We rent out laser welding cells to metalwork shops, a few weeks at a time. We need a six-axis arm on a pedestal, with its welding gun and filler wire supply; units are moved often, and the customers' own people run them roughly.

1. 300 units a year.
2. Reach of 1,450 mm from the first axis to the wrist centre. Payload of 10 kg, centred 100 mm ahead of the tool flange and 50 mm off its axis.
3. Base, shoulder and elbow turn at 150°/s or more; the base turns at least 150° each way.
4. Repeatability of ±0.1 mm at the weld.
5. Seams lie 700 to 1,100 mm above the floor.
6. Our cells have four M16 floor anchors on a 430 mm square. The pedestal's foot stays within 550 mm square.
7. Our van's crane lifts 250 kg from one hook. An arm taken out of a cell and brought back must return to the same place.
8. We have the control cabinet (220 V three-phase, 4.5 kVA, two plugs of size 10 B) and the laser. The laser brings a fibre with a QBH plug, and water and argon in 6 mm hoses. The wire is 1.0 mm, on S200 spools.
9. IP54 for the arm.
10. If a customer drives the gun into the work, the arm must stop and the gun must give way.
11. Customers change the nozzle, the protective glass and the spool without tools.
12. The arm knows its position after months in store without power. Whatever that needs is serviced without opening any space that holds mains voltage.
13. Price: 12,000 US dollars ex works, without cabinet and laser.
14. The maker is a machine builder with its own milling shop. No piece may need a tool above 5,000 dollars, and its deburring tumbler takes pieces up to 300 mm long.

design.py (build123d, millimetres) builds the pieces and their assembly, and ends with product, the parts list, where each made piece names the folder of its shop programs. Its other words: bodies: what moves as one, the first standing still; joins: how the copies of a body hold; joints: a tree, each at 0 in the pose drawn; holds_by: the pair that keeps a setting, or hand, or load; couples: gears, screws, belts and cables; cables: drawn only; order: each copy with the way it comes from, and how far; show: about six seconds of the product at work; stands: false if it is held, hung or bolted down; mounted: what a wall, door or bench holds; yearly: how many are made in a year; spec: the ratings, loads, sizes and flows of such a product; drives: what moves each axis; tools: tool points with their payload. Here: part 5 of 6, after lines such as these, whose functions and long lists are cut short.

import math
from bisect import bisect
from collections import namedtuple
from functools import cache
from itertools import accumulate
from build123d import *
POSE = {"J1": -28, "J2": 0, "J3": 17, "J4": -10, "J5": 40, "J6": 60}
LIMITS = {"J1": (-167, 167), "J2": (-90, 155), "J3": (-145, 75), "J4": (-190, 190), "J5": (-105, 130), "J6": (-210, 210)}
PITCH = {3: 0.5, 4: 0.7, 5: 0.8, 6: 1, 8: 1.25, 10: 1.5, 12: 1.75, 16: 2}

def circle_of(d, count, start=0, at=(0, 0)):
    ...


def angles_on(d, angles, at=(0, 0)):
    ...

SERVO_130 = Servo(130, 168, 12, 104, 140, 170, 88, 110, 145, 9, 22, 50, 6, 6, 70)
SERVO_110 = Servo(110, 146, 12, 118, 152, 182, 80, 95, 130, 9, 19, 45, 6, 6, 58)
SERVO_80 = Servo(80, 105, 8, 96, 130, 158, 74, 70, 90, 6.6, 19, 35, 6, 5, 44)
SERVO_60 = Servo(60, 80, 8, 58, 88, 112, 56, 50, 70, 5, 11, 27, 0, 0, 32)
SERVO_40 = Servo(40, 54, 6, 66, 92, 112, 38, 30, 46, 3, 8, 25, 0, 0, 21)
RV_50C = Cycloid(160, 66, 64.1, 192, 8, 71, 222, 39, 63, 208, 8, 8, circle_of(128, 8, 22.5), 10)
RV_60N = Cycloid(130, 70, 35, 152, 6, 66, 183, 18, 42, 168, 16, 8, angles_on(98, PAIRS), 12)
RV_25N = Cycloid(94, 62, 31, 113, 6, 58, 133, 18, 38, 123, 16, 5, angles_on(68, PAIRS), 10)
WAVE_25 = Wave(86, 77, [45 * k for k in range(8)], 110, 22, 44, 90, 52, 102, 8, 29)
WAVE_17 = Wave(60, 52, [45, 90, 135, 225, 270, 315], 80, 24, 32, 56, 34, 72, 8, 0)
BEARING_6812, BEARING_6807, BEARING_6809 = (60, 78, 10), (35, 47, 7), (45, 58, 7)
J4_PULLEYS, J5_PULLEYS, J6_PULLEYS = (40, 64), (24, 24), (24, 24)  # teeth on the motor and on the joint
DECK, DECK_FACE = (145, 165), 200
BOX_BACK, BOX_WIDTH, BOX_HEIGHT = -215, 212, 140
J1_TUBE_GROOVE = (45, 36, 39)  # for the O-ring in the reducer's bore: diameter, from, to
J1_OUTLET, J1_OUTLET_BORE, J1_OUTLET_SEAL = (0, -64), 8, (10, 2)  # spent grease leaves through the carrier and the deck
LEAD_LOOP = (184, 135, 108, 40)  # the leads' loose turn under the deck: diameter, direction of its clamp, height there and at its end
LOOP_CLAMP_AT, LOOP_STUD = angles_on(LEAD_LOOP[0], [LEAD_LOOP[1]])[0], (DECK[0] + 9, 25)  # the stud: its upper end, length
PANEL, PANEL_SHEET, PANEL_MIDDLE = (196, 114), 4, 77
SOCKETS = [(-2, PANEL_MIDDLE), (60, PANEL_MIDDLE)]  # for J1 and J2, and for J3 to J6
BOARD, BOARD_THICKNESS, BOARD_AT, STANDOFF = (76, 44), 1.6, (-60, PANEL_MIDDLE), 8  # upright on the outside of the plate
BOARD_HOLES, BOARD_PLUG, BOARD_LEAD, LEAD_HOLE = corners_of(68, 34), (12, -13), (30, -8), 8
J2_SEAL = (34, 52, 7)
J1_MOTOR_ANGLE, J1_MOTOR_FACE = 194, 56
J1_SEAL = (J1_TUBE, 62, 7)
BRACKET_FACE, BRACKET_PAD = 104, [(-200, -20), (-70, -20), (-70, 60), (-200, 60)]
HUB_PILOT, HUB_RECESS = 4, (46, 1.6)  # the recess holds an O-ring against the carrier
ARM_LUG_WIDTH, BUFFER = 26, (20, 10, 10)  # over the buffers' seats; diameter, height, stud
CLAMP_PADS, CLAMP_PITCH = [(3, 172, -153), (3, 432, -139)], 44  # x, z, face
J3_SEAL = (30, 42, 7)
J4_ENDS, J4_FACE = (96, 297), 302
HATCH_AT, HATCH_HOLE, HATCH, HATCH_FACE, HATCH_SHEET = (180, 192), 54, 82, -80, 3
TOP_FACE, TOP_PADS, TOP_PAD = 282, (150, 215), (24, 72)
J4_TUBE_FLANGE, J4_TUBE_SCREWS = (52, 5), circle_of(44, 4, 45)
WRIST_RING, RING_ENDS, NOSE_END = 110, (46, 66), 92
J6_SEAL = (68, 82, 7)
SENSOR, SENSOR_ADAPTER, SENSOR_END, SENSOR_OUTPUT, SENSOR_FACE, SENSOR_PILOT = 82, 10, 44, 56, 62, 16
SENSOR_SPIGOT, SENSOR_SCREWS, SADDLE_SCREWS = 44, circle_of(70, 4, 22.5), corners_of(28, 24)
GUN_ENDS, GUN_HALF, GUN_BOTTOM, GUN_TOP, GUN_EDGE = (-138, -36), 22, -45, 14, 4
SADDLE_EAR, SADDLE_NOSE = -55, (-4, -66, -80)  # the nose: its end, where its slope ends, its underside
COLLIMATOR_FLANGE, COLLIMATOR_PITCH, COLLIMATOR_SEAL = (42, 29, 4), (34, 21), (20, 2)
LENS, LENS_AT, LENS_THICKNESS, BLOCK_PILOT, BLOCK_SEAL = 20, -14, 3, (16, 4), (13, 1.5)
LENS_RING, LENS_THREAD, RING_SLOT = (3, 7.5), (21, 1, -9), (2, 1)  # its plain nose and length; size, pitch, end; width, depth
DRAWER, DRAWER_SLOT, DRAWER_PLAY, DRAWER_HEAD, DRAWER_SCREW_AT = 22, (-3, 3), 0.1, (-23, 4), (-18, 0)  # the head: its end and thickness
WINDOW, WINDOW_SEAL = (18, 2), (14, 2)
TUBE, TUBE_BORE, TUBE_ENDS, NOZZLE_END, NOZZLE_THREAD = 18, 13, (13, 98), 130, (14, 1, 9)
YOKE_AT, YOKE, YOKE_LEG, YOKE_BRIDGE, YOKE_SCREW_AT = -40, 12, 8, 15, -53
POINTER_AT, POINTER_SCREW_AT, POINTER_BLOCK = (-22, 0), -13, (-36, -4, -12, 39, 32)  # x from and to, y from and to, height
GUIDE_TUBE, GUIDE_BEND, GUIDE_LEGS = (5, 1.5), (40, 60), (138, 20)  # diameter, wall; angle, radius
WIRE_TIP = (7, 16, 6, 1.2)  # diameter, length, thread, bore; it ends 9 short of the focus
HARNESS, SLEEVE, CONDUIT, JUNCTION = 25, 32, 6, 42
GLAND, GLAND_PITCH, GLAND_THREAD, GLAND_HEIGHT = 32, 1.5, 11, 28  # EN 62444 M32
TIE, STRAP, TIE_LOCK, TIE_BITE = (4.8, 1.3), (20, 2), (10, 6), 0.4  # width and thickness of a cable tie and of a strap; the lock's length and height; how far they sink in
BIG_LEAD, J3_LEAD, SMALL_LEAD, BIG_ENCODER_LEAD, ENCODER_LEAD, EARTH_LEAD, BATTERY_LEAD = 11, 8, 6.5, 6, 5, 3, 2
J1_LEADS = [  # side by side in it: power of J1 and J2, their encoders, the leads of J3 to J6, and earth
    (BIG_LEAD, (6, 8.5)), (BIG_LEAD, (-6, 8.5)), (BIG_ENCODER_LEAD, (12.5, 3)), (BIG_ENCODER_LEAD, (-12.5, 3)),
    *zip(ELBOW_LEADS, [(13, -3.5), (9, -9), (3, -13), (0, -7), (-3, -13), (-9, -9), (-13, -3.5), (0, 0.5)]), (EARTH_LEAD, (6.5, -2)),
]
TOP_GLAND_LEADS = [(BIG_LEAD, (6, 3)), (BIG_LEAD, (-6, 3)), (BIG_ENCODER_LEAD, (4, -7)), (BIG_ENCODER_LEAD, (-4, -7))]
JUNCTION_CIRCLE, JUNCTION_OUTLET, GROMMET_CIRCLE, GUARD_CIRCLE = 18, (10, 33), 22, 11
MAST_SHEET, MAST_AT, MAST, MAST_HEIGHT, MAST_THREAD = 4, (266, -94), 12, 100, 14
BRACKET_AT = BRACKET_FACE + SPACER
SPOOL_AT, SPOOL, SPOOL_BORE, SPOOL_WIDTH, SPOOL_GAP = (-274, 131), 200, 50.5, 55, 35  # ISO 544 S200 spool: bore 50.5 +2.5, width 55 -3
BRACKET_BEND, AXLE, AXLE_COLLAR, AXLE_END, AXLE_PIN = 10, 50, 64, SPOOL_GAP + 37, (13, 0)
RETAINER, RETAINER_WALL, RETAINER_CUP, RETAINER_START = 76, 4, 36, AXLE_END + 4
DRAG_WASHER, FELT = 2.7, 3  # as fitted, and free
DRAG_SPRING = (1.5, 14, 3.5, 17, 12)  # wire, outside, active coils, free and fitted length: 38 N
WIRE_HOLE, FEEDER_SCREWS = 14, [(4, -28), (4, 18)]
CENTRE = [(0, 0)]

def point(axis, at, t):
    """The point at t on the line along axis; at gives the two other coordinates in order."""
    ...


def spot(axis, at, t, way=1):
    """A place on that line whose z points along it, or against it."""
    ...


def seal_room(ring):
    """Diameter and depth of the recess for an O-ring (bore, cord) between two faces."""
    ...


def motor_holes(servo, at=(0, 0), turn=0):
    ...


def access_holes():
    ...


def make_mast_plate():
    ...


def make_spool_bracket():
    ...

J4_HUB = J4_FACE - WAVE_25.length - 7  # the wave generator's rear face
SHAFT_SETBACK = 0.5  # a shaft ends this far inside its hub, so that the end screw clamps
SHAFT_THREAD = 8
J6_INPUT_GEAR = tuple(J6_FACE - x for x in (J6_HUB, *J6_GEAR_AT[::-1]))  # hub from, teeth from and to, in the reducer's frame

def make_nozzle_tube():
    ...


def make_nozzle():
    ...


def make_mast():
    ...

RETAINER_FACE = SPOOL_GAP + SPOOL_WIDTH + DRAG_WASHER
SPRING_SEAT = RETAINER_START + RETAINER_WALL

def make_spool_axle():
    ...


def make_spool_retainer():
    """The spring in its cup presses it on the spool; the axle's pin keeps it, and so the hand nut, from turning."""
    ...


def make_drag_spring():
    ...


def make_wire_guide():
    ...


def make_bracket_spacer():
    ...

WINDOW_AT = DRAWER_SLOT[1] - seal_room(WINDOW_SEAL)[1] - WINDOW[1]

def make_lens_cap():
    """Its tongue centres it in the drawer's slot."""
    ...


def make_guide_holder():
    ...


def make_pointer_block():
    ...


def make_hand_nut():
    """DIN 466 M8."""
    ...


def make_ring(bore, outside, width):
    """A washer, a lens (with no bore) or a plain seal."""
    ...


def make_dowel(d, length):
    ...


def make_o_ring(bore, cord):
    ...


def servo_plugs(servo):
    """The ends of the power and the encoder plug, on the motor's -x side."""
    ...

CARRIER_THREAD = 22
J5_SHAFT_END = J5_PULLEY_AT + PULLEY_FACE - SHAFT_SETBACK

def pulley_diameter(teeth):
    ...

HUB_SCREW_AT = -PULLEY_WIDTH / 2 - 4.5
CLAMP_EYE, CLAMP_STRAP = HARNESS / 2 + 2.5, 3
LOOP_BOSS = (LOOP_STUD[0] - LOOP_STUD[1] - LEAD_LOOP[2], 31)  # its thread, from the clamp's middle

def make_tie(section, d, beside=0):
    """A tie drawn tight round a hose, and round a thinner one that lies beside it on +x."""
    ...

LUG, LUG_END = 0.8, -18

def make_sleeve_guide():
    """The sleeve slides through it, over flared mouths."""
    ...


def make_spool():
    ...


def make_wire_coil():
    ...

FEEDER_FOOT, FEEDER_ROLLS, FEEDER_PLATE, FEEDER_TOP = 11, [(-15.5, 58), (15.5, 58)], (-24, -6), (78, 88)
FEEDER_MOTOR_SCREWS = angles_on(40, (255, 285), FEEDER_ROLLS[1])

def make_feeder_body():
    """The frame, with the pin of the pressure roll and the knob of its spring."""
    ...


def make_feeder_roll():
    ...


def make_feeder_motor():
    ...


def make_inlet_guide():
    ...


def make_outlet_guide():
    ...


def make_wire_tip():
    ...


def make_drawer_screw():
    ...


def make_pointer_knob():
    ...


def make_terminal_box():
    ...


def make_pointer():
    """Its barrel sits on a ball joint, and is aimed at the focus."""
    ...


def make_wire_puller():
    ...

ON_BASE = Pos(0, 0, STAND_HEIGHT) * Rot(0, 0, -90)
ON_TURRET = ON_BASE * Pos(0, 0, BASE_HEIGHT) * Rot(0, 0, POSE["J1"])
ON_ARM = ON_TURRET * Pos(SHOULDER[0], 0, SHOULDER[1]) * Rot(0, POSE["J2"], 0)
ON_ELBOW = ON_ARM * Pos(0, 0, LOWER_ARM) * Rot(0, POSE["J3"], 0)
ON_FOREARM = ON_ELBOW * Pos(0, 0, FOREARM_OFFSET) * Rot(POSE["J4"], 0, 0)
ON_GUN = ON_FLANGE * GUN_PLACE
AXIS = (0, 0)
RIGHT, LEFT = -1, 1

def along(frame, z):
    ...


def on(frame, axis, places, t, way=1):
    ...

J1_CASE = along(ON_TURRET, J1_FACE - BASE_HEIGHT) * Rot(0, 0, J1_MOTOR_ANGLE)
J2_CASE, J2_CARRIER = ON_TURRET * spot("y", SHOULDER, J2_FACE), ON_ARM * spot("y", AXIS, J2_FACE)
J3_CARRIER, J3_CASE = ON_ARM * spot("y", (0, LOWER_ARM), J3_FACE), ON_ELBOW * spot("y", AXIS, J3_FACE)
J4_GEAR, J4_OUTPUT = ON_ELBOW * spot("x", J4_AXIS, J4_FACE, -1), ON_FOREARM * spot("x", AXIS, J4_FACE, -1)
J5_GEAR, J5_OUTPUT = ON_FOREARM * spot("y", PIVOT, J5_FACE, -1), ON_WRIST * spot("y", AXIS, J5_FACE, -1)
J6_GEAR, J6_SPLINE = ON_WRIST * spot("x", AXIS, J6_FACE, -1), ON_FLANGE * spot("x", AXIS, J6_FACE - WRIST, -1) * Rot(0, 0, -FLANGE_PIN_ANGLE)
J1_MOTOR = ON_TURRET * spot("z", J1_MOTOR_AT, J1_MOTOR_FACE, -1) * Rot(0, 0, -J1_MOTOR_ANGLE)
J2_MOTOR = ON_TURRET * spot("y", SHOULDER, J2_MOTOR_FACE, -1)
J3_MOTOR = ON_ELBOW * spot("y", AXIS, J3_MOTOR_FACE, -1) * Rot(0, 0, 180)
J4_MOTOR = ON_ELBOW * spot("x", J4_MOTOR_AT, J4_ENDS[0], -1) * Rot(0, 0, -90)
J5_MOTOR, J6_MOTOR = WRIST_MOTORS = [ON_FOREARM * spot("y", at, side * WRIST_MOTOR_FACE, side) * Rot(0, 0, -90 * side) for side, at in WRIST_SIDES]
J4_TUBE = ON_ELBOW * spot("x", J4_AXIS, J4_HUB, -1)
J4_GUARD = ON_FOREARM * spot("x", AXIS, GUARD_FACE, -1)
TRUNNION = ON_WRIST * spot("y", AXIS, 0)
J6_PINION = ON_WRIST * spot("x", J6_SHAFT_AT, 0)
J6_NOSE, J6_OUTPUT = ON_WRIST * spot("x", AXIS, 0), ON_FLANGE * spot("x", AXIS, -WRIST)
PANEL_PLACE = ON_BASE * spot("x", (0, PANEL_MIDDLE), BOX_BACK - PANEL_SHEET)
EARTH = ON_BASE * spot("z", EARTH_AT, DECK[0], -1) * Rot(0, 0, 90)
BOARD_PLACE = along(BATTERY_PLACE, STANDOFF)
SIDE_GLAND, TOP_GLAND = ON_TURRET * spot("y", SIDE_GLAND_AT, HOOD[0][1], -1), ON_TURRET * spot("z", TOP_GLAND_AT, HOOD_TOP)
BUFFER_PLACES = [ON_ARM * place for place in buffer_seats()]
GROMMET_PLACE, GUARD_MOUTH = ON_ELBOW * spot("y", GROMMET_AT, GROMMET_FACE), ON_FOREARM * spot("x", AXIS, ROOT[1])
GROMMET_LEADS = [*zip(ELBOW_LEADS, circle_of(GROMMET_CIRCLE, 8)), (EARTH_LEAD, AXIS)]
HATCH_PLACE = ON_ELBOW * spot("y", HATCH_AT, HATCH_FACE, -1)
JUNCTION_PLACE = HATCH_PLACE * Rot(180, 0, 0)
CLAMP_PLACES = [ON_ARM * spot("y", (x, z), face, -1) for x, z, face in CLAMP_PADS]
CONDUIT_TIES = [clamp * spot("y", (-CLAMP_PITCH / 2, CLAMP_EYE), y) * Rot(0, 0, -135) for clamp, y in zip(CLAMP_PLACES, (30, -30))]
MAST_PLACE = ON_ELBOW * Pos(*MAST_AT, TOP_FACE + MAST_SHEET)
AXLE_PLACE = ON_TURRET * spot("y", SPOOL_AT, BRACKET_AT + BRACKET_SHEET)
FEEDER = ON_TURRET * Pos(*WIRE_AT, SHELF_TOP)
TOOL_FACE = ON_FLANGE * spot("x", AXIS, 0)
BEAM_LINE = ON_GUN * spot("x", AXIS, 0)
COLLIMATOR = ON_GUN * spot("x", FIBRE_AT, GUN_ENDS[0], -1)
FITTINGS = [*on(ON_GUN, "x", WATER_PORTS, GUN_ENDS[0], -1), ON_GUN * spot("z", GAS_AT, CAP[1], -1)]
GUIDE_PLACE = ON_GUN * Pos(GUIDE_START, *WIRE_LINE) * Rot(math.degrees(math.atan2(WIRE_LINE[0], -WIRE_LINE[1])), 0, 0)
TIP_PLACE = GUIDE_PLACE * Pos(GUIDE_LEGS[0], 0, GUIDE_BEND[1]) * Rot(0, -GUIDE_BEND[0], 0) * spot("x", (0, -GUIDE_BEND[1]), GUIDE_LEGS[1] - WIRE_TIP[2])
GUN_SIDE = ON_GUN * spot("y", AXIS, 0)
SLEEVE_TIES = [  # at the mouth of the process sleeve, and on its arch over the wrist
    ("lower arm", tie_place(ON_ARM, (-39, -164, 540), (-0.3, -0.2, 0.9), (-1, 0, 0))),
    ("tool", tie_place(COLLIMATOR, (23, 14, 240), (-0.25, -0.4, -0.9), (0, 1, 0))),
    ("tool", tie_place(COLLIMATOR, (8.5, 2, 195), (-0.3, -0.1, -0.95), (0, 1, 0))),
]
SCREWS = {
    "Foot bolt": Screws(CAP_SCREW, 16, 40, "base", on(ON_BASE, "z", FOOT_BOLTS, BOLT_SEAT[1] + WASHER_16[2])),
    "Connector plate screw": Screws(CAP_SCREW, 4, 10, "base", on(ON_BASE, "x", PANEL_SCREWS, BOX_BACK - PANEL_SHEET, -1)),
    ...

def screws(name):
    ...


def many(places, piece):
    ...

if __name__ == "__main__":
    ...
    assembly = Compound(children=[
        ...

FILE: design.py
        along(BEAM_LINE, WINDOW_AT) * make_ring(0, WINDOW[0] - 0.1, WINDOW[1]),  # Protective window-1
        along(BEAM_LINE, DRAWER_SLOT[1] - seal_room(WINDOW_SEAL)[1] / 2) * make_o_ring(*WINDOW_SEAL),  # Window O-ring-1
        ON_GUN * Pos(*DRAWER_SCREW_AT, GUN_TOP + DRAWER_HEAD[1]) * make_drawer_screw(),  # Drawer screw-1
        ON_GUN * make_lens_cap(),  # Lens cap-1
        *screws("Lens cap screw"),  # Lens cap screw
        BEAM_LINE * make_nozzle_tube(),  # Nozzle tube-1
        *screws("Nozzle tube screw with thread lock"),  # Nozzle tube screw with thread lock
        along(BEAM_LINE, TUBE_ENDS[1]) * make_nozzle(),  # Nozzle-1
        ON_GUN * make_terminal_box(),  # Terminal box-1
        *screws("Terminal box screw"),  # Terminal box screw
        ON_GUN * make_pointer_block(),  # Pointer block-1
        ON_GUN * spot("z", POINTER_AT, SADDLE_NOSE[2] - POINTER_BLOCK[4], -1) * make_pointer_knob(),  # Pointer knob-1
        ON_GUN * make_pointer(),  # Crosshair pointer-1
        *screws("Pointer screw with thread lock"),  # Pointer screw with thread lock
        ON_GUN * make_wire_puller(),  # Wire puller-1
        *screws("Puller screw with sealant"),  # Puller screw with sealant
        ON_GUN * make_guide_holder(),  # Guide holder-1
        *screws("Guide holder screw"),  # Guide holder screw
        GUIDE_PLACE * make_wire_guide(),  # Wire guide-1
        TIP_PLACE * make_wire_tip(),  # Wire tip-1
        *screws("Wire guide screw with thread lock"),  # Wire guide screw with thread lock
        # Mast for the process bundle
        along(ON_ELBOW, TOP_FACE) * make_mast_plate(),  # Mast plate-1
        *screws("Mast plate screw with thread lock"),  # Mast plate screw with thread lock
        MAST_PLACE * make_mast(),  # Mast-1
        *screws("Mast screw with thread lock"),  # Mast screw with thread lock
        along(MAST_PLACE, MAST_HEIGHT) * make_sleeve_guide(),  # Sleeve guide-1
        *many([place for _, place in SLEEVE_TIES], make_tie(STRAP, SLEEVE)),  # Sleeve tie
        # Wire supply
        *many(CONDUIT_TIES, make_tie(TIE, HARNESS, CONDUIT)),  # Conduit tie
        ON_TURRET * Pos(0, BRACKET_FACE, 0) * make_bracket_spacer(),  # Bracket spacer-1
        ON_TURRET * Pos(0, BRACKET_AT, 0) * make_spool_bracket(),  # Spool bracket-1
        *screws("Bracket screw"),  # Bracket screw
        AXLE_PLACE * make_spool_axle(),  # Spool axle-1
        *screws("Axle bolt"),  # Axle bolt
        *screws("Axle stud with thread lock"),  # Axle stud with thread lock
        AXLE_PLACE * Pos(*AXLE_PIN, AXLE_END - 10) * make_dowel(4, 20),  # Axle pin-1
        along(AXLE_PLACE, SPOOL_GAP) * make_spool(),  # Spool-1
        along(AXLE_PLACE, SPOOL_GAP + 4) * make_wire_coil(),  # Wire coil-1
        along(AXLE_PLACE, RETAINER_FACE - FELT) * make_ring(AXLE + 2, RETAINER - 2, FELT),  # Drag washer-1
        AXLE_PLACE * make_spool_retainer(),  # Spool retainer-1
        along(AXLE_PLACE, SPRING_SEAT) * make_drag_spring(),  # Drag spring-1
        along(AXLE_PLACE, SPRING_SEAT + DRAG_SPRING[4]) * make_hand_nut(),  # Axle nut-1
        FEEDER * make_feeder_body(),  # Feeder body-1
        FEEDER * make_feeder_motor(),  # Feeder motor-1
        *screws("Feeder motor screw"),  # Feeder motor screw
        *many(on(FEEDER, "x", FEEDER_ROLLS, 0), make_feeder_roll()),  # Feeder roll
        FEEDER * make_inlet_guide(),  # Inlet guide-1
        FEEDER * make_outlet_guide(),  # Outlet guide-1
        *screws("Feeder screw"),  # Feeder screw
    ])


# ================================================================ Product

RED, BLACK, SILVER = "#8e0f1e paint", "#17181a paint", "aluminium"
STEEL, IRON, CAST_LIGHT, LIGHT, PLATE_STEEL = "steel C45", "cast iron", "aluminium A356", "aluminium 6061-T6", "mild steel S235"
STRONG_PLATE = PLATE_STEEL
MADE = {
    "Floor plate": (PLATE_STEEL, BLACK), "Column": (PLATE_STEEL, BLACK), "Top plate": (PLATE_STEEL, BLACK),
    "Base": (IRON, BLACK), "Connector plate": (PLATE_STEEL, BLACK), "Battery board": ("FR4", "green plastic"), "Bottom plate": ("aluminium 5052-H32", SILVER),
    "Lead hood": (LIGHT, "black anodised"), "Bracket spacer": (LIGHT, "black anodised"),
    "J1 cable tube": (STEEL, "blackened steel"), "Turret": (IRON, RED), "J1 pinion": ("case-hardening steel 16MnCr5", "steel"),
    "Lower arm": (IRON, RED), "Elbow housing": (CAST_LIGHT, RED), "Harness hatch": (PLATE_STEEL, RED),
    "J4 drive tube": (STEEL, "blackened steel"), "J4 motor plate": (LIGHT, RED), "J4 belt cover": (CAST_LIGHT, RED),
    "Forearm": (CAST_LIGHT, RED), "J4 cable guard": (PLATE_STEEL, "zinc steel"), "Guard flange": (STEEL, "zinc steel"), "J4 shield": (LIGHT, SILVER),
    "Belly plate": ("aluminium 5052-H32", RED), "Wrist motor plate": (LIGHT, SILVER),
    "Right forearm cover": (CAST_LIGHT, RED), "Left forearm cover": (CAST_LIGHT, RED), "Pivot cap": ("aluminium 5052-H32", "#22292b paint"),
    "Wrist housing": (CAST_LIGHT, RED), "J5 trunnion": (STEEL, "blackened steel"), "J6 input shaft": (STEEL, "steel"),
    "J6 pinion shaft": ("alloy steel 42CrMo4", "steel"), "J6 input gear": ("alloy steel 42CrMo4", "steel"), "Wrist nose": (LIGHT, "black anodised"), "Tool flange": (STEEL, "blackened steel"),
    "Sensor adapter": (LIGHT, SILVER), "Angle adapter": (LIGHT, "black anodised"), "Clamp yoke": (STEEL, "blackened steel"),
    "Gun body": (LIGHT, SILVER), "Gun lid": ("aluminium 5052-H32", SILVER), "Lens block": (LIGHT, SILVER), "Lens ring": (LIGHT, SILVER), "Lens cap": (LIGHT, SILVER),
    "Gun gasket": ("silicone", "black rubber"), "Window drawer": (LIGHT, SILVER), "Sleeve stay": (PLATE_STEEL, "zinc steel"),
    "Nozzle tube": ("stainless steel 303", "stainless steel"), "Nozzle": ("copper", "copper"), "Pointer block": (LIGHT, SILVER), "Guide holder": (LIGHT, SILVER), "Wire guide": ("copper", "copper"),
    "Mast plate": (PLATE_STEEL, BLACK), "Mast": (STEEL, "blackened steel"),
    "Spool bracket": (STRONG_PLATE, "#26272b paint"), "Spool axle": (LIGHT, "black anodised"), "Spool retainer": (LIGHT, "black anodised"), "Drag spring": ("spring steel", "zinc steel"),
}


def thread(d, start, end, axis="z", places=CENTRE, male=False, pitch=None):
    return [{"male": male, "d": d, "pitch": pitch or PITCH[d], "from": point(axis, at, start), "to": point(axis, at, end)} for at in places]


def bought(name, material, grams, finish=None, threads=()):
    return {"bought": name, "material": material, "grams": grams, "finish": finish or material, **({"threads": threads} if threads else {})}


def servo_pieces(joint, servo, rating, grams):
    name = f"AC servo motor, {servo.frame} frame, 220 V, 3000 rpm, {rating}, 23-bit absolute encoder" + (f", flange tapped M{servo.hole}" if servo.hole in PITCH else "")
    tapped = thread(servo.hole, 0, -servo.flange, places=motor_holes(servo)) if servo.hole in PITCH else ()
    return {
        f"{joint} stator": bought(name, "aluminium", round(0.58 * grams), BLACK, tapped),
        f"{joint} rotor": bought(name, "steel", round(0.2 * grams), threads=thread(servo.end, servo.out, servo.out - 16) if servo.end else ()),
        f"{joint} brake": bought(name, "aluminium", round(0.17 * grams), BLACK),
        f"{joint} encoder": bought(name, "aluminium", round(0.05 * grams), BLACK),
    }


def cycloid_pieces(joint, reducer, name, grams, gear, gear_grams):
    return {
        f"{joint} reducer case": bought(name, "steel", round(0.34 * grams), "blackened steel"),
        f"{joint} reducer carrier": bought(name, "steel", round(0.62 * grams), threads=thread(reducer.out_screw, 0, CARRIER_THREAD, places=reducer.out_holes)),
        f"{joint} main bearing": bought(name, "steel", round(1.4 * reducer.carrier)),
        f"{joint} {gear}": bought(name, "steel", gear_grams),
        f"{joint} O-ring": {"bought": f"ORING {reducer.case - 3.2:g}x2"},
    }


def wave_pieces(joint, wave, name, grams, hub=()):
    return {
        f"{joint} flexspline": bought(name, "steel", round(0.44 * grams)),
        f"{joint} circular spline": bought(name, "steel", round(0.32 * grams), threads=thread(4, 0, 11, places=angles_on(wave.out_circle, wave.out_angles))),
        f"{joint} crossed roller bearing": bought(name, "steel", round(0.3 * wave.output)),
        f"{joint} wave generator": bought(name, "steel", round(0.22 * grams), threads=hub),
    }


def bearing_pieces(piece, name, grams):
    return {f"{piece} inner": bought(name, "steel", round(0.4 * grams)), f"{piece} outer": bought(name, "steel", round(0.6 * grams))}


def seal_piece(size, grams):
    return bought("radial shaft seal {} x {} x {}".format(*size), "rubber NBR", grams, "black rubber")


def motor_pulley(teeth, bore, grams):
    return bought(f"flanged timing pulley HTD 3M, {teeth} teeth, bore {bore}", "aluminium", grams, threads=thread(3, bore / 2 + 4, bore / 2, "x", [(0, HUB_SCREW_AT)]))


def end_thread(end):
    return thread(4, end, end - SHAFT_THREAD)


def gland_piece(name, grams):
    return bought(name, "PA6", grams, "black plastic", thread(GLAND, 0, -GLAND_THREAD, male=True, pitch=GLAND_PITCH))


def joint_pulley(teeth, bore, grams):
    return bought(f"timing pulley HTD 3M, {teeth} teeth, bore {bore}", "aluminium", grams, threads=thread(4, pulley_diameter(teeth) / 2, bore / 2, "x"))


SCANNER = "two-axis galvanometer wobble scanner 15 V with mirrors"
COLLISION_SENSOR = "torch collision sensor, spring-seated, 24 V break contact"
COLLIMATOR_UNIT = "flanged fibre collimator F50 with water-cooled QBH plug"
FEEDER_UNIT = "two-roll wire feed mechanism with 24 V 40 W gear motor"
WIRE_SPOOL = "spool S200 of 1.0 mm welding wire"
BOUGHT = {
    "Floor anchor": bought("anchor rod M16, set in the floor", "steel", 75, "zinc steel", thread(16, 46, 0, male=True)),
    "Anchor washer": {"bought": "ISO7089 M16"},
    "Foot washer": {"bought": "ISO7089 M16"},
    "Anchor nut": {"bought": "ISO4032 M16"},
    "Foot dowel": {"bought": "ISO2338 12x30"},
    "Turret socket": bought("Han 10 B bulkhead socket, coding A, with modules of 6 contacts 40 A and 17 contacts 10 A, and earth", "aluminium", 190, "grey paint"),
    "Harness socket": bought("Han 10 B bulkhead socket, coding B, with modules of 20 contacts 16 A and 25 contacts 4 A, and earth", "aluminium", 190, "grey paint"),
    "Loop clamp": bought("rubber-lined two-screw pipe clamp 32, with M8 boss", "steel", 60, "zinc steel", thread(8, *LOOP_BOSS[::-1])),
    "Standoff": bought("hexagon standoff M3 x 8, male and female", "brass", 2, threads=thread(3, 0, -PANEL_SHEET, male=True) + thread(3, STANDOFF, 2)),
    **cycloid_pieces("J1", RV_50C, "hollow cycloidal reducer RV-50C, 32.54:1, with centre gear", 14600, "centre gear", 1700),
    **cycloid_pieces("J2", RV_60N, "cycloidal reducer RV-60N, 121:1, with input gear", 8900, "input gear", 350),
    **cycloid_pieces("J3", RV_25N, "cycloidal reducer RV-25N, 121:1, with input gear", 3800, "input gear", 240),
    **wave_pieces("J4", WAVE_25, "hollow strain wave reducer, size 25, 50:1", 2100, thread(3, J4_FACE - J4_HUB, WAVE_25.length + 0.1, places=J4_TUBE_SCREWS)),
    **wave_pieces("J5", WAVE_17, "strain wave reducer with input shaft, size 17, 100:1", 660, end_thread(J5_SHAFT_END)),
    **wave_pieces("J6", WAVE_17, "sealed strain wave reducer with keyed input shaft, size 17, 50:1", 660, end_thread(J6_INPUT_GEAR[2] - SHAFT_SETBACK)),
    **servo_pieces("J1", SERVO_110, "1500 W, 4.8 N m, 24 V brake 8 N m", 6800),
    **servo_pieces("J2", SERVO_130, "2000 W, 6.4 N m, 24 V brake 12 N m", 8600),
    **servo_pieces("J3", SERVO_80, "750 W, 2.4 N m, 24 V brake 3.2 N m", 3200),
    **servo_pieces("J4", SERVO_60, "200 W, 0.64 N m, 24 V brake 1.3 N m", 1300),
    **servo_pieces("Wrist", SERVO_40, "150 W, 0.48 N m, 24 V brake 0.5 N m", 750),
    **bearing_pieces("Centre gear bearing", "ball bearing 6812, 60 x 78 x 10", 105),
    **bearing_pieces("Drive tube bearing", "ball bearing 6807-2RS C3, 35 x 47 x 7", 29),
    **bearing_pieces("Trunnion bearing", "ball bearing 6809-2RS C3, 45 x 58 x 7", 40),
    **{f"Mitre bearing {ring}": {"bought": "BEARING 608"} for ring in ("inner", "outer")},
    **{f"Shaft bearing {ring}": {"bought": "BEARING 688"} for ring in ("inner", "outer")},
    **bearing_pieces("Pinion bearing", "ball bearing 6800 C3, 10 x 19 x 5", 5),
    "J1 seal": seal_piece(J1_SEAL, 14),
    "J2 seal": seal_piece(J2_SEAL, 13),
    "J3 seal": seal_piece(J3_SEAL, 8),
    "J6 seal": seal_piece(J6_SEAL, 19),
    "Stop pin": bought("stop pin M16, class 12.9, in a polyurethane sleeve 24 x 22", "steel", 80, "black rubber", thread(16, 0, -20, male=True)),
    "Grease nipple": bought("grease nipple DIN 71412 A M6", "steel", 3, "zinc steel", thread(6, 0, -5.5, male=True)),
    "Core plug": bought("blanking plug 28", "rubber", 6, "black rubber"),
    "Access plug": bought("blanking plug 9", "rubber", 1, "black rubber"),
    "Gear case plug": bought("blanking plug 23", "rubber NBR", 4, "black rubber"),
    "Grommet": bought("slit sealing insert 36 for nine leads", "rubber", 8, "black rubber"),
    "Guard seal": bought("slit sealing insert 22 for four leads", "rubber", 3, "black rubber"),
    "Lifting thread plug": bought("threaded protection plug M16", "PA6", 3, "black plastic", thread(16, 0, -10, male=True)),
    "Conduit tie": bought("cable tie 4.8 x 160", "PA6", 1, "black plastic"),
    "Sleeve tie": bought("hook-and-loop cable tie 20 x 200 with buckle", "PA6", 5, "black plastic"),
    "Battery grommet": bought("cable grommet 8 x 3", "rubber", 1, "black rubber"),
    "Battery box": bought("open-backed cover box 86 x 54 x 32 with ears", "ABS", 28, "black plastic"),
    "Stop buffer": bought("polyurethane buffer 20 x 10 with stud M6 x 10", "rubber", 9, "black rubber", thread(6, 0, -BUFFER[2], male=True)),
    "Guard bearing": bought("flanged plain bearing 25 x 28 x 8", "acetal (POM)", 2, "black plastic"),
    "Cable clamp": bought("rubber-lined double pipe clip 2 x 25, band 20, for M6", "steel", 45, "zinc steel"),
    "Harness gland": gland_piece("cable gland M32 x 1.5", 32),
    "Lead gland": gland_piece("cable gland M32 x 1.5 with a slit insert for four leads", 36),
    "Harness junction": bought("potted cable splitter M32, 1 to 8, angled", "PA6", 45, "black plastic", thread(GLAND, 0, 10, pitch=GLAND_PITCH)),
    "Earth lug": bought("crimp ring terminal M4, 2.5 mm2", "copper", 1, "nickel"),
    "Guard bush": bought("push-in cable bush 22", "rubber", 1, "black rubber"),
    "Tube bush": bought("push-in cable bush 42", "rubber", 3, "black rubber"),
    "Tube O-ring": {"bought": f"ORING {J1_TUBE_GROOVE[0]}x2"},
    "Carrier O-ring": {"bought": f"ORING {HUB_RECESS[0] - 4}x2"},
    **{f"{name} O-ring": {"bought": "ORING {:g}x{:g}".format(*ring)} for name, ring in (("Outlet", J1_OUTLET_SEAL), ("Collimator", COLLIMATOR_SEAL), ("Lens block", BLOCK_SEAL), ("Window", WINDOW_SEAL))},
    "J4 motor pulley": motor_pulley(J4_PULLEYS[0], SERVO_60.shaft, 42),
    "J5 motor pulley": motor_pulley(J5_PULLEYS[0], SERVO_40.shaft, 15),
    "J6 motor pulley": motor_pulley(J6_PULLEYS[0], SERVO_40.shaft, 15),
    "J4 pulley": joint_pulley(J4_PULLEYS[1], BEARING_6807[0], 54),
    "J5 pulley": bought("flanged timing pulley HTD 3M, 24 teeth, D bore 10", "steel", 29, "blackened steel"),
    "J6 pulley": bought("flanged timing pulley HTD 3M, 24 teeth, D bore 8", "steel", 33, "blackened steel"),
    "J4 belt": bought("toothed belt HTD 378-3M, 9 wide", "rubber", 8, "black rubber"),
    "J5 belt": bought("toothed belt HTD 738-3M, 9 wide", "rubber", 16, "black rubber"),
    "J6 belt": bought("toothed belt HTD 648-3M, 9 wide", "rubber", 14, "black rubber"),
    "Mitre gear": bought("hardened mitre gear, module 1, 20 teeth, D bore 8", "steel", 17),
    "End washer": bought("hardened washer 4.3 x 10 x 1.6", "steel", 1),
    "Wide washer": bought("hardened washer 4.3 x 14 x 1.6", "steel", 2),
    "Tool dowel": {"bought": "ISO2338 4x12"},
    "Collision sensor body": bought(COLLISION_SENSOR, "aluminium", 520),
    "Collision sensor output": bought(COLLISION_SENSOR, "aluminium", 200, threads=thread(5, SENSOR_FACE, SENSOR_FACE - 11, places=SADDLE_SCREWS)),
    "Clamp lever": bought("clamping lever M5 x 18", "PA6", 20, "black plastic", thread(5, 0, -YOKE_BRIDGE - 3, male=True)),
    "Thumb screw": bought("high thumb screw M5 x 18", "PA6", 12, "black plastic", thread(5, 0, -18, male=True)),
    "Drawer screw": bought("knurled thumb screw DIN 464 M3 x 8", "stainless steel", 4, threads=thread(3, 0, -8, male=True)),
    "Scanner gland": bought("cable gland M8, for 3 to 5 mm", "brass", 6, "nickel", thread(8, 0, -6, male=True)),
    "Stay clip": bought("rubber-lined pipe clip 32, band 16, for M5", "steel", 25, "black rubber"),
    "Wire tip": bought("wire feed tip for 1.0 mm wire, M5", "copper", 3, threads=thread(GUIDE_TUBE[0], 0, WIRE_TIP[2])),
    "Pointer knob": bought("extended star knob M6 x 43", "PA6", 40, "black plastic", thread(6, 0, -POINTER_BLOCK[4] - 11, male=True)),
    "Hose fitting": bought("push-in fitting M5 for 6 mm hose", "brass", 5, "nickel", thread(5, 0, -4, male=True)),
    "Scanner": bought(SCANNER, "aluminium", 70, "black anodised"),
    "Scan mirror": bought(SCANNER, "glass", 1, "chrome"),
    "Collimator": bought(COLLIMATOR_UNIT, "aluminium", 120),
    "Collimating lens": bought(COLLIMATOR_UNIT, "glass", 2, "clear"),
    "Fibre plug": bought(COLLIMATOR_UNIT, "stainless steel", 140),
    "Focus lens": bought("fused silica lens 20 x 3, F150", "glass", 2, "clear"),
    "Protective window": bought("fused silica window 18 x 2", "glass", 1, "clear"),
    "Terminal box": bought("terminal box, 6 poles, with cable glands", "aluminium", 110),
    "Crosshair pointer": bought("red crosshair laser 5 V 1 mW, on a hollow stalk with ball joint", "aluminium", 8),
    "Wire puller": bought("wire pull drive with 24 V 10 W gear motor", "aluminium", 220),
    "Sleeve guide": bought("split sliding guide for a 32 hose, with M6 stud", "PP", 60, "black plastic", thread(6, 0, -12, male=True)),
    "Spool": bought(WIRE_SPOOL, "PS", 300, "#2b2c30 plastic"),
    "Wire coil": bought(WIRE_SPOOL, "steel", 2200, "copper"),
    "Drag washer": bought("felt washer 52 x 74 x 3", "felt", 2, "black foam"),
    "Axle nut": {"bought": "DIN466 M8"},
    "Axle pin": {"bought": "ISO2338 4x20"},
    "Feeder body": bought(FEEDER_UNIT, "aluminium", 450, threads=thread(6, 0, FEEDER_FOOT, places=FEEDER_SCREWS)),
    "Feeder motor": bought(FEEDER_UNIT, "steel", 700, BLACK, thread(4, FEEDER_PLATE[0], FEEDER_PLATE[0] - 10, "x", FEEDER_MOTOR_SCREWS)),
    "Feeder roll": bought(FEEDER_UNIT, "steel", 50),
    "Inlet guide": bought(FEEDER_UNIT, "brass", 28),
    "Outlet guide": bought(FEEDER_UNIT, "brass", 42),
}

PIECES = {
    **{name: {"folder": name.lower().replace(" ", "_"), "material": material, "finish": finish} for name, (material, finish) in MADE.items()},
    **BOUGHT,
    **{name: {"bought": f"{screw.standard} M{screw.d}x{screw.length}"} for name, screw in SCREWS.items()},
}
PIECES["Nozzle"]["threads"] = thread(NOZZLE_THREAD[0], -NOZZLE_THREAD[2], -2, male=True, pitch=NOZZLE_THREAD[1])
PIECES["Nozzle tube"]["threads"] = thread(NOZZLE_THREAD[0], TUBE_ENDS[1], TUBE_ENDS[1] - NOZZLE_THREAD[2] - 2, pitch=NOZZLE_THREAD[1])
PIECES["Lens ring"]["threads"] = thread(LENS_THREAD[0], *LENS_RING, male=True, pitch=LENS_THREAD[1])
PIECES["Lens block"]["threads"] = thread(LENS_THREAD[0], DRAWER_SLOT[0], LENS_THREAD[2], "x", pitch=LENS_THREAD[1])

COUNTS = {
    **dict.fromkeys(["Floor anchor", "Anchor washer", "Anchor nut", "Foot washer", "Standoff", "Stop buffer"], 4),
    "Access plug": len(access_holes()),
    **dict.fromkeys(["Foot dowel", "J1 main bearing", "J2 main bearing", "J3 main bearing", "Core plug", "Cable clamp", "Wrist motor plate", "Pivot cap", "Scan mirror", "Tool dowel"], 2),
    **dict.fromkeys(["Wrist stator", "Wrist brake", "Wrist encoder", "Mitre bearing inner", "Mitre bearing outer", "Tube bush", "Carrier O-ring", "Feeder roll", "Conduit tie"], 2),
    **dict.fromkeys(["Hose fitting", "Sleeve tie"], 3),
    **{name: len(screw.places) for name, screw in SCREWS.items()},
}


def each(names):
    """The copies of pieces named in a list with commas; a name with a number is one copy."""
    return [copy for name in names.split(", ") for copy in ([name] if name.rpartition("-")[2].isdigit() else [f"{name}-{k + 1}" for k in range(COUNTS.get(name, 1))])]


def motor_case(joint):
    return f"{joint} stator, {joint} brake, {joint} encoder"


BODIES = {
    "base": "Floor plate, Column, Top plate, Base, J1 reducer carrier, J1 cable tube, Tube O-ring, Outlet O-ring, Tube bush, Earth lug-1, Loop clamp, Bottom plate",
    "turret": f"Turret, J1 reducer case, J1 main bearing, J1 O-ring, Centre gear bearing outer, J1 seal, Stop pin, {motor_case('J1')}, Grease nipple-1, Grease nipple-2, "
              f"J2 reducer case, J2 main bearing, J2 O-ring, J2 seal, {motor_case('J2')}, Lead hood, Harness gland-2, Lead gland, Lifting thread plug, "
              "Bracket spacer, Spool bracket, Spool axle, Axle pin, Drag washer, Spool retainer, Drag spring, Axle nut, Feeder body, Feeder motor, Feeder roll, Inlet guide, Outlet guide",
    "J1 input": "J1 centre gear, Centre gear bearing inner",
    "J1 rotor": "J1 rotor, J1 pinion",
    "J2 rotor": "J2 rotor, J2 input gear",
    "spool": "Spool, Wire coil",
    "lower arm": "Lower arm, J2 reducer carrier, J3 reducer carrier, Carrier O-ring, Core plug, Cable clamp, Conduit tie, Sleeve tie-1, Stop buffer",
    "elbow": f"Elbow housing, J3 reducer case, J3 main bearing, J3 O-ring, J3 seal, {motor_case('J3')}, Grease nipple-3, Earth lug-2, Harness hatch, Harness gland-1, Harness junction, Grommet, "
             f"J4 flexspline, J4 crossed roller bearing, Drive tube bearing outer, J4 motor plate, {motor_case('J4')}, J4 shield, J4 belt, J4 belt cover, Guard bearing, Mast plate, Mast, Sleeve guide",
    "J3 rotor": "J3 rotor, J3 input gear",
    "J4 input": "J4 wave generator, J4 drive tube, Drive tube bearing inner, J4 pulley",
    "J4 rotor": "J4 rotor, J4 motor pulley",
    "forearm": f"Forearm, J4 circular spline, J4 cable guard, Guard flange, Guard bush, Guard seal, Access plug, Belly plate, Wrist motor plate, {motor_case('Wrist')}, Right forearm cover, Left forearm cover, Pivot cap, "
               "J5 belt, J6 belt, J5 flexspline, J5 crossed roller bearing, Trunnion bearing outer",
    "J5 rotor": "Wrist rotor-1, J5 motor pulley",
    "J5 input": "J5 wave generator, J5 pulley, Wide washer-1",
    "J6 rotor": "Wrist rotor-2, J6 motor pulley",
    "wrist": "Wrist housing, J5 circular spline, J5 trunnion, Trunnion bearing inner, Mitre bearing outer, Shaft bearing outer, Pinion bearing outer, Gear case plug, Wrist nose, J6 flexspline, J6 crossed roller bearing, J6 seal",
    "J6 input": "J6 input shaft, J6 pulley, Mitre gear-1, Mitre bearing inner, End washer-1, End washer-2",
    "J6 pinion": "J6 pinion shaft, Mitre gear-2, Shaft bearing inner, Pinion bearing inner, End washer-3",
    "J6 wave": "J6 wave generator, J6 input gear, Wide washer-2",
    "tool": "Tool flange, J6 circular spline, Tool dowel, Sensor adapter, Collision sensor body, Collision sensor output, Angle adapter, Clamp yoke, Clamp lever, "
            "Gun body, Hose fitting, Scanner, Scan mirror, Gun lid, Collimator, Collimating lens, Fibre plug, Thumb screw, Lens block, Focus lens, Lens ring, Protective window, "
            "Scanner gland, Gun gasket, Collimator O-ring, Lens block O-ring, Window drawer, Drawer screw, Sleeve stay, Stay clip, Sleeve tie-2, Sleeve tie-3, Wire tip, "
            "Window O-ring, Lens cap, Nozzle tube, Nozzle, Terminal box, Pointer block, Pointer knob, Crosshair pointer, Wire puller, Guide holder, Wire guide",
}


def world(frame, x=0, y=0, z=0):
    return (frame * Pos(x, y, z)).position


def heading(frame, way=1):
    return (world(frame, z=1) - world(frame)) * way


def hinge(name, on_body, moves, frame):
    travel = {"range": [limit - POSE[name] for limit in LIMITS[name]]} if name in LIMITS else {}
    return {"name": name, "type": "hinge", "on": on_body, "moves": moves, "at": world(frame), "axis": heading(frame), **travel}


def put(names, frame=Location(), travel=40, way=1):
    """Pieces that come in along the z of a frame, or against it; @ names a group."""
    return {"put": [names] if names.startswith("@") else each(names), "from": heading(frame, way), "travel": travel}


def first(names):
    return {"put": each(names)}


def screwed(*names, lift=2):
    """A step for each direction in which these screws go in."""
    steps_by_way = {}
    for name in names:
        for copy, place in zip(each(name), SCREWS[name].places):
            key = name, tuple(round(v, 3) + 0 for v in heading(place))
            steps_by_way.setdefault(key, {"put": [], "from": heading(place), "travel": SCREWS[name].length + lift})["put"].append(copy)
    return list(steps_by_way.values())


def reached_in(name, frame, reach=70, washers=None):
    """Screws under an overhang, or their washers: each is brought in from the side, toward the frame's axis."""
    screw, axis = SCREWS[name], heading(frame)
    offsets = [(out := place.position - world(frame)) - axis * out.dot(axis) for place in screw.places]
    nearest_first = sorted(zip(each(washers or name), screw.places, offsets), key=lambda item: item[2].length)
    return [{"put": [copy], "path": [heading(place) * (screw.length + 2), out.normalized() * reach]} for copy, place, out in nearest_first]


def group(name, *steps_in_order):
    return {"group": name, "steps": list(steps_in_order)}


def wound(name):
    # An endless belt is laid over its pulleys while the motor is slid in along its slots, and then tensioned
    return {"put": each(name), "in_place": "wound"}


def motor_unit(joint, copy=1):
    return ", ".join(f"{joint} {part}-{copy}" for part in ("stator", "rotor", "brake", "encoder"))


def cycloid_unit(joint):
    return f"{joint} reducer case, {joint} reducer carrier, {joint} main bearing"


def wave_unit(joint):
    return f"{joint} flexspline, {joint} circular spline, {joint} crossed roller bearing, {joint} wave generator"


def rings(name, copy=1):
    return f"{name} inner-{copy}, {name} outer-{copy}"


def side_of(name, side):
    """The step that drives in one side's half of these screws."""
    return screwed(name)[side == LEFT]


ORDER = [
    first("Floor plate"), put("Column"), put("Top plate"), put("Floor anchor", travel=50), put("Anchor washer"), put("Anchor nut"), put("Foot dowel"),
    # J1 is built upside down on the turret, and then set on the pedestal
    # The centre gear takes its bearing on the bench, pressed by the inner ring; the outer ring then slides into the turret
    group("centre gear", first("J1 centre gear"), put(rings("Centre gear bearing"), ON_TURRET, 15)),
    group("J1 reducer", first(cycloid_unit("J1")), put("J1 O-ring", J1_CASE, 50)),
    group("J1 tube", first("J1 cable tube"), put("Tube O-ring", ON_BASE, 110), put("Tube bush-1", ON_BASE, 10, -1)),
    group("J1",
          first("Turret"), put("J1 seal", ON_TURRET, 60, -1), put("@centre gear", ON_TURRET, 50, -1), put("@J1 reducer", ON_TURRET, 60, -1), *screwed("J1 case screw"), put("Stop pin", ON_TURRET, 25, -1),
          put("Outlet O-ring", ON_BASE, 10, -1), put("Base", ON_BASE, 80, -1), *screwed("J1 carrier screw"), put("@J1 tube", ON_BASE, 300, -1), *screwed("J1 tube screw"),
          put("Earth lug-1", ON_BASE, 160, -1), *screwed("Earth screw"), put("Tube bush-2", ON_BASE, 20),
          # The leads are drawn through the tube, laid in their loose turn and clamped before the base is shut
          *screwed("Loop clamp stud with thread lock"), put("Loop clamp", ON_BASE, 160, -1), put("Bottom plate", ON_BASE, 20, -1), *screwed("Bottom plate screw with thread lock")),
    put("@J1"), *reached_in("Foot bolt", ON_BASE, 150, "Foot washer"), *reached_in("Foot bolt", ON_BASE, 150),
    group("connector plate",
          first("Connector plate"), put("Turret socket", PANEL_PLACE, way=-1), put("Harness socket", PANEL_PLACE, way=-1), *screwed("Socket screw"),
          *(put(name, BOARD_PLACE) for name in ("Battery grommet", "Standoff", "Battery board")), *screwed("Board screw"), put("Battery box", BOARD_PLACE), *screwed("Battery box screw")),
    put("@connector plate", PANEL_PLACE, way=-1), *screwed("Connector plate screw"),
    put("Grease nipple-1", J2_CASE, 15), *screwed("J1 grease plug with sealant"),
    group("hood", first("Lead hood"), put("Harness gland-2", SIDE_GLAND, 15), put("Lead gland", TOP_GLAND, 15)),
    put("@hood", ON_TURRET, 20), *screwed("Hood screw"), put("Lifting thread plug", ON_TURRET, 15),
    group("J1 motor", first(motor_unit("J1")), put("J1 pinion", J1_MOTOR, 50), *screwed("J1 pinion screw with thread lock")),
    put("@J1 motor", J1_MOTOR, 60, -1), *screwed("J1 motor screw"),
    # J2
    group("J2 reducer", first(cycloid_unit("J2")), put("J2 O-ring", J2_CASE)),
    put("@J2 reducer", J2_CASE, 80, -1), *screwed("J2 case screw"), put("J2 seal", J2_MOTOR, way=-1), put("Grease nipple-2", J2_MOTOR, way=-1),
    group("J2 motor", first(motor_unit("J2")), put("J2 input gear", J2_MOTOR, 60), *screwed("J2 input screw with thread lock")),
    put("@J2 motor", J2_MOTOR, 130, -1), *screwed("J2 motor screw"),
    group("lower arm", first("Lower arm"), put("Carrier O-ring", J2_CARRIER, 15), *(put(copy, place, 12) for copy, place in zip(each("Stop buffer"), BUFFER_PLACES))),
    put("@lower arm", J2_CARRIER, 60, -1), *screwed("J2 carrier screw", "Grease plug with sealant"), put("Core plug", J2_CARRIER, 12),
    # J3 and J4
    group("J3 reducer", first(cycloid_unit("J3")), put("J3 O-ring", J3_CASE)),
    group("J3 motor", first(motor_unit("J3")), put("J3 input gear", J3_MOTOR, 50), *screwed("J3 input screw with thread lock")),
    group("elbow",
          first("Elbow housing"), put("@J3 reducer", J3_CASE, 70, -1), *screwed("J3 case screw"), put("J3 seal", J3_MOTOR, 70, -1), put("Grease nipple-3", J3_MOTOR, 60, -1),
          put("Earth lug-2", J3_MOTOR, 60, -1), *screwed("Elbow earth screw"),
          put("@J3 motor", J3_MOTOR, 130, -1), *screwed("J3 motor screw"), put("Grommet", J3_CASE, 15)),
    put("@elbow", J3_CASE), *screwed("J3 carrier screw"),
    # The leads are laid down the web by hand through the open J4 seat; the shield then keeps them off the drive tube
    group("hatch", first("Harness hatch"), put("Harness gland-1", HATCH_PLACE, 15), put("Harness junction", HATCH_PLACE, 15, -1)),
    put("@hatch", HATCH_PLACE, 50), *screwed("Hatch screw with thread lock"), put("J4 shield", J4_TUBE, 210, -1),
    # Each of the three thin bearings of J4 to J6 is warmed to 80 C and pushed onto its shaft by the inner ring, on the bench; it then slides into its housing
    group("J4 reducer", first(wave_unit("J4")), put("J4 drive tube", J4_TUBE, 10), *screwed("J4 tube screw with thread lock"), put(rings("Drive tube bearing"), J4_TUBE)),
    put("@J4 reducer", J4_GEAR, 240, -1), *screwed("J4 gear screw"),
    put("J4 motor plate", J4_TUBE), *screwed("J4 plate screw"), put("J4 pulley", J4_TUBE, 20), *screwed("J4 pulley screw with thread lock"),
    group("J4 motor", first(motor_unit("J4")), put("J4 motor pulley", J4_MOTOR, 30), *screwed("J4 motor pulley screw with thread lock")),
    put("@J4 motor", J4_MOTOR, way=-1), *screwed("J4 motor screw"), wound("J4 belt"),
    # Forearm
    group("guard", first("J4 cable guard"), put("Guard flange", J4_GUARD, 20, -1)),
    group("forearm", first("Forearm"), put("@guard", J4_GUARD, 30), *screwed("Guard screw with thread lock")),
    put("@forearm", J4_GUARD, 260, -1), *screwed("J4 output screw"), put("Access plug", J4_GUARD, 10, -1), put("Guard seal", GUARD_MOUTH, 10),
    # The cover centres itself on the guard before it is tightened
    group("J4 belt cover", first("J4 belt cover"), put("Guard bearing", J4_GUARD, 10)),
    put("@J4 belt cover", J4_TUBE), *screwed("J4 cover screw"), put("Guard bush", J4_GUARD, 10),
    # The wrist is built on the bench
    group("J6 output",
          first("Wrist nose"), put(wave_unit("J6"), J6_GEAR), *screwed("J6 gear screw"), put("J6 input gear", J6_GEAR, 15), put("Wide washer-2", J6_GEAR, 10), *screwed("Input gear screw with thread lock"),
          put("J6 seal", J6_NOSE, 15), put("Tool flange", J6_NOSE, 15), *screwed("J6 output screw")),
    group("pinion", first("J6 pinion shaft"), put(rings("Pinion bearing"), J6_PINION, 45, -1)),
    group("wrist",
          first("Wrist housing"), put(rings("Shaft bearing"), J6_PINION, 60, -1), put("@pinion", J6_PINION, 70),
          put("Mitre gear-2", J6_PINION, 60, -1), put("End washer-3", J6_PINION, way=-1), *screwed("Pinion shaft screw with thread lock"), put("Gear case plug", J6_PINION, 10, -1),
          put("@J6 output", J6_NOSE, 30), *screwed("Nose screw", "J6 grease plug with sealant")),
    put("@wrist", J6_NOSE, 120), put(wave_unit("J5"), J5_GEAR, 50), *screwed("J5 gear screw"), *reached_in("J5 output screw", TRUNNION * Pos(RING_ENDS[0], 0, 0)),
    group("trunnion",
          first("J5 trunnion"), put(rings("Trunnion bearing"), TRUNNION, 20, -1), put(rings("Mitre bearing"), TRUNNION, 20, -1), put("J6 input shaft", TRUNNION),
          put(rings("Mitre bearing", 2), TRUNNION, 25), put("Mitre gear-1", TRUNNION, 20, -1), put("End washer-1", TRUNNION, 10, -1), screwed("Input shaft screw with thread lock")[0]),
    put("@trunnion", TRUNNION), *screwed("Trunnion screw"),
    # A wrist belt is hooked over its motor's pulley, and the joint's pulley goes onto its shaft inside the belt's other end
    *(step for copy, (joint, side, motor, washer, end_screw) in enumerate((
        ("J5", RIGHT, J5_MOTOR, "Wide washer-1", "J5 pulley screw with thread lock"), ("J6", LEFT, J6_MOTOR, "End washer-2", "Input shaft screw with thread lock"),
    ), 1) for step in (
        group(f"{joint} motor",
              first(motor_unit("Wrist", copy)), put(f"{joint} motor pulley", motor, 25), *screwed(f"{joint} motor pulley screw with thread lock"), put(f"Wrist motor plate-{copy}", motor), side_of("Wrist motor screw", side)),
        put(f"@{joint} motor", motor, 130), side_of("Motor plate screw", side), put(f"{joint} pulley", motor, 15), put(washer, motor, 10), screwed(end_screw)[-1], wound(f"{joint} belt"),
        put(f"{'Left' if side == LEFT else 'Right'} forearm cover", motor), side_of("Forearm cover screw", side), put(f"Pivot cap-{copy}", motor, 10), side_of("Pivot cap screw with thread lock", side),
    )),
    put("Belly plate", ON_FOREARM, 20, -1), *screwed("Belly screw with thread lock", lift=80), put("Cable clamp", CLAMP_PLACES[0], 20), *screwed("Cable clamp screw"),
    # Tool
    put("Tool dowel-1", TOOL_FACE, 15), put("Sensor adapter", TOOL_FACE, 15), *screwed("Flange screw"), put("Collision sensor body, Collision sensor output", TOOL_FACE, 15), *screwed("Sensor screw"),
    put("Angle adapter", TOOL_FACE, 15), *screwed("Angle adapter screw"), put("Tool dowel-2", ON_GUN, 15),
    group("drawer", first("Window drawer"), put("Protective window", BEAM_LINE, 10), put("Window O-ring", BEAM_LINE, 10)),
    group("gun",
          first("Gun body"), *screwed("Water plug with sealant"), put("Hose fitting-1, Hose fitting-2", COLLIMATOR, 10), put("Scanner gland", GUN_SIDE, 10, -1),
          put("Scanner, Scan mirror", GUN_SIDE), *screwed("Scanner screw with sealant"), put("Gun gasket", GUN_SIDE, 10), put("Gun lid", GUN_SIDE, 10), *screwed("Gun lid screw with thread lock"),
          put("Collimator O-ring", COLLIMATOR, 20), put("Collimator, Collimating lens, Fibre plug", COLLIMATOR, 20), *screwed("Collimator screw"), put("Thumb screw", ON_GUN, 20),
          put("Lens block O-ring", BEAM_LINE, 10), put("Lens block", BEAM_LINE, 10), *screwed("Lens block screw"), put("Focus lens", BEAM_LINE, 25), put("Lens ring", BEAM_LINE, 25),
          put("@drawer", ON_GUN, 30), put("Drawer screw", ON_GUN, 10), put("Lens cap", BEAM_LINE, 20), *screwed("Lens cap screw"),
          put("Hose fitting-3", FITTINGS[2], 10), put("Nozzle tube", BEAM_LINE, 20), *screwed("Nozzle tube screw with thread lock"), put("Nozzle", BEAM_LINE, 15)),
    put("@gun", ON_GUN, 20), *screwed("Gun screw"), put("Clamp yoke", ON_GUN, 90), *screwed("Yoke screw"), put("Clamp lever", ON_GUN, 20),
    put("Terminal box", GUN_SIDE, 20), *screwed("Terminal box screw"),
    put("Pointer block", ON_GUN, 20, -1), put("Pointer knob", ON_GUN, 50, -1), put("Crosshair pointer", BEAM_LINE, 25), *screwed("Pointer screw with thread lock"),
    put("Wire puller", GUN_SIDE, 20, -1), *screwed("Puller screw with sealant"),
    group("wire guide", first("Wire guide"), put("Wire tip", TIP_PLACE, 10), put("Guide holder", BEAM_LINE, 120, -1)),
    {"put": ["@wire guide"], "path": [heading(BEAM_LINE) * 10, heading(GUN_SIDE, -1) * 30]}, *screwed("Guide holder screw", "Wire guide screw with thread lock"),
    group("stay", first("Sleeve stay"), put("Stay clip", GUN_SIDE, 10), *screwed("Stay clip screw with thread lock")),
    put("@stay", GUN_SIDE, 50, -1), *screwed("Stay screw"),
    # Mast and wire supply
    group("mast", first("Mast plate"), put("Mast", MAST_PLACE, 20), *screwed("Mast screw with thread lock"), put("Sleeve guide", MAST_PLACE, 15)),
    put("@mast", ON_ELBOW, 30), *screwed("Mast plate screw with thread lock"),
    group("axle", first("Spool axle"), put("Axle pin", AXLE_PLACE, 15), *screwed("Axle stud with thread lock")),
    group("retainer", first("Spool retainer"), put("Drag washer", AXLE_PLACE, 25, -1)),
    group("feeder", first("Feeder body, Feeder motor, Feeder roll, Inlet guide, Outlet guide"), *screwed("Feeder motor screw")),
    group("wire supply",
          first("Spool bracket"), put("@feeder", FEEDER, 30), *screwed("Feeder screw"), put("@axle", AXLE_PLACE, 10), *screwed("Axle bolt"),
          *(put(name, AXLE_PLACE, 100) for name in ("Spool, Wire coil", "@retainer", "Drag spring", "Axle nut"))),
    put("Bracket spacer", AXLE_PLACE, 30), put("@wire supply", AXLE_PLACE, 30), *screwed("Bracket screw"),
    {"put": each("Conduit tie, Sleeve tie"), "in_place": "tied"},
]


# ---- Cables: a way is a list of points on bodies; a point with six numbers also gives the cable's direction there


def via(body, frame, *points):
    return [(body, world(frame, *p[:3]), world(frame, *p[3:]) - world(frame) if p[3:] else None) for p in points]


def cable(d, way, finish="black rubber"):
    through = []
    for k, (body, here, direction) in enumerate(way):
        chords = [(b[1] - a[1]).normalized() for a, b in zip(way[max(k - 1, 0):k + 1], way[max(k, 1):k + 2])]
        through.append([body, here, (direction or sum(chords, Vector())).normalized()])
    return {"d": d, "finish": finish, "through": through}


def into_plug(body, motor, servo, which):
    return via(body, motor, (*servo_plugs(servo)[which], 1, 0, 0))


def from_socket(which, dy, dz, way=1):
    y, z = SOCKETS[which]
    return via("base", ON_BASE, (BOX_BACK - PANEL_SHEET + 16, y + dy, z + dz, way, 0, 0))


def across_bundle(at, z, bearing, rise=0, roll=0):
    """A section through the leads in the base; z points along them."""
    return ON_BASE * Pos(*at, z) * Rot(0, 0, bearing) * Rot(0, -rise, 0) * spot("x", AXIS, 0) * Rot(0, 0, roll)


def lead_loop():
    """From the clamp once round the base, in to its middle, and up the tube: a metre of loose leads takes the turn of J1."""
    d, start, high, low = LEAD_LOOP
    bend, angles = d / 4, range(start - 45, -181, -45)
    shares = [(k + 1) / len(angles) for k in range(len(angles))]
    return [
        *(along(across_bundle(LOOP_CLAMP_AT, high, start - 90, roll=90), z) for z in (-10, 10)),
        *(across_bundle(at, high + (low - high) * share, a - 90, -7 * (share < 1), 90 * (1 - share)) for a, at, share in zip(angles, angles_on(d, angles), shares)),
        *(across_bundle(angles_on(2 * bend, [a], (-bend, bend))[0], low, a - 90) for a in range(180, 0, -45)),
        *(across_bundle((0, y), z, -90, a) for a in (0, 45, 90) for y, z in angles_on(2 * bend, [270 - a], (bend, low + bend))),
        along(ON_BASE, DECK[0]),
    ]


# Where each of the leads in the J1 tube leaves its socket: which socket, across, up
SOCKET_TAILS = [(0, 0, 15), (0, 0, 0), (0, 5, -15), (0, -3, -15), (1, 12, -12), (1, 8, 16), (1, 10, -18), (1, 2, 6), (1, 3, -15), (1, 8, 0), (1, -4, -15), (1, -8, 8), (1, -6, 26)]


def through_j1(k):
    """From its socket to the upper end of the fixed tube."""
    stop = (*J1_LEADS[k][1], 0, 0, 0, 1)
    return from_socket(*SOCKET_TAILS[k]) + [via("base", section, stop)[0] for section in lead_loop()] + via("turret", ON_TURRET * Pos(0, 3, J1_MOTOR_FACE - 10), stop)


def turret_lead(k, motor, servo, which, *points):
    """On through the gland on top of the hood, to the motor of J1 or J2."""
    d, at = TOP_GLAND_LEADS[k]
    gland = via("turret", TOP_GLAND, *((*at, z, 0, 0, 1) for z in (-GLAND_THREAD, GLAND_HEIGHT)))
    return cable(d, through_j1(k) + gland + via("turret", ON_TURRET, *points) + into_plug("turret", motor, servo, which))


def through_tie(k, z=0):
    return via(*SLEEVE_TIES[k], (0, 0, z, 0, 0, 1))


def through_conduit_ties(x):
    return [stop for tie in CONDUIT_TIES for stop in via("lower arm", tie, (x, 0, 0, 0, 0, 1))]


def through_clamps(side):
    return [stop for clamp in CLAMP_PLACES for stop in via("lower arm", clamp, *((side * CLAMP_PITCH / 2, y, CLAMP_EYE, 0, 1, 0) for y in (-10, 10)))]


POWER, ENCODER = 0, 1
# The leads of J3 to J6 and the earth wire enter the harness's sleeve in the hood's side gland
HARNESS_TAILS = [
    cable(J1_LEADS[k][0], through_j1(k) + via("turret", SIDE_GLAND, *((*at, z, 0, 0, 1) for z in (-2, GLAND_HEIGHT / 2))))
    for k, at in enumerate([*angles_on(HARNESS - J3_LEAD, range(45, -315, -45)), AXIS], len(TOP_GLAND_LEADS))
]
# The harness leaves the hood under the lower arm's lowest swing; its loops of 720 for J2 and 500 for J3 keep every bend over 3.5 diameters
J2_LOOP = via("turret", ON_TURRET, (-12, -159, 64), (9, -209, 38), (55, -237, 17), (116, -237, 9), (202, -193, 29)) + via("lower arm", ON_ARM, (76, -177, -94), (81, -175, -20), (36, -175, 77))
J3_LOOP = via("lower arm", ON_ARM, (16, -172, 510)) + via("elbow", ON_ELBOW, (13, -217, 9), (20, -246, 72), (41, -238, 139), (93, -219, 180), (155, -177, 192))
MOTOR_HARNESS = (
    via("turret", SIDE_GLAND, *((0, 0, z, 0, 0, 1) for z in (0, GLAND_HEIGHT))) + J2_LOOP + through_clamps(1) + J3_LOOP
    + via("elbow", HATCH_PLACE, *((0, 0, z, 0, 0, -1) for z in (HATCH_SHEET + GLAND_HEIGHT, -JUNCTION / 2)))
)
TURRET_LEADS = [
    turret_lead(0, J1_MOTOR, SERVO_110, POWER, (15, 3, 154.5, 0, 0, 1), (4.5, 1, 180.5, -1, -0.25, 1)),
    turret_lead(1, J2_MOTOR, SERVO_130, POWER, (3, 15, 171, 0, 1, 1), (3, 46, 184, 0, 1, 0), (20, 100, 178)),
    turret_lead(2, J1_MOTOR, SERVO_110, ENCODER, (4, -9, 205)),
    turret_lead(3, J2_MOTOR, SERVO_130, ENCODER, (8, -8, 180), (12, 18, 204), (22, 76, 198), (62, 138, 178)),
]
BATTERY_LEADS = [
    via("base", BOARD_PLACE, (*BOARD_PLUG, BOARD_THICKNESS + 8, 0, 0, 1), (21, -10.5, BOARD_THICKNESS + 17), *((*BOARD_LEAD, z, 0, 0, -1) for z in (BOARD_THICKNESS + 8, -STANDOFF - PANEL_SHEET - 12)))
    + via("base", ON_BASE, (BOX_BACK + 33, -31, 51)) + from_socket(0, -8, -22, -1),
    from_socket(0, 10, -22) + via("base", ON_BASE, (BOX_BACK + 33, 29, 50)) + from_socket(1, -10, -22, -1),
]
EARTH_WIRE = from_socket(1, 0, 26) + via("base", ON_BASE, (-140, 62, 120), (-90, 44, 133)) + via("base", EARTH, (LUG_END, 0, 2.7, 1, 0, 0))


def elbow_lead(k=8):
    """One of the eight leads from the junction, or the earth wire in their middle, down the web and out through the grommet."""
    (a, b), (u, w) = [*circle_of(JUNCTION_CIRCLE, 8), AXIS][k], GROMMET_LEADS[k][1]
    low, high = JUNCTION_OUTLET
    return (
        via("elbow", JUNCTION_PLACE, (a, low + 0.7 * b, high - 0.7 * b, 0, 1, 1))
        + via("elbow", ON_ELBOW, (198 + a, -16 - 0.8 * b, 150 - 0.6 * b), (198 + 0.9 * a, -8 - b, 108 - 0.4 * a), (161 + 0.6 * a, -8 - b, 74.5 - 0.8 * a))
        + via("elbow", GROMMET_PLACE, (u, w, -10, 0, 0, 1), (u, w, 4, 0, 0, 1))
    )
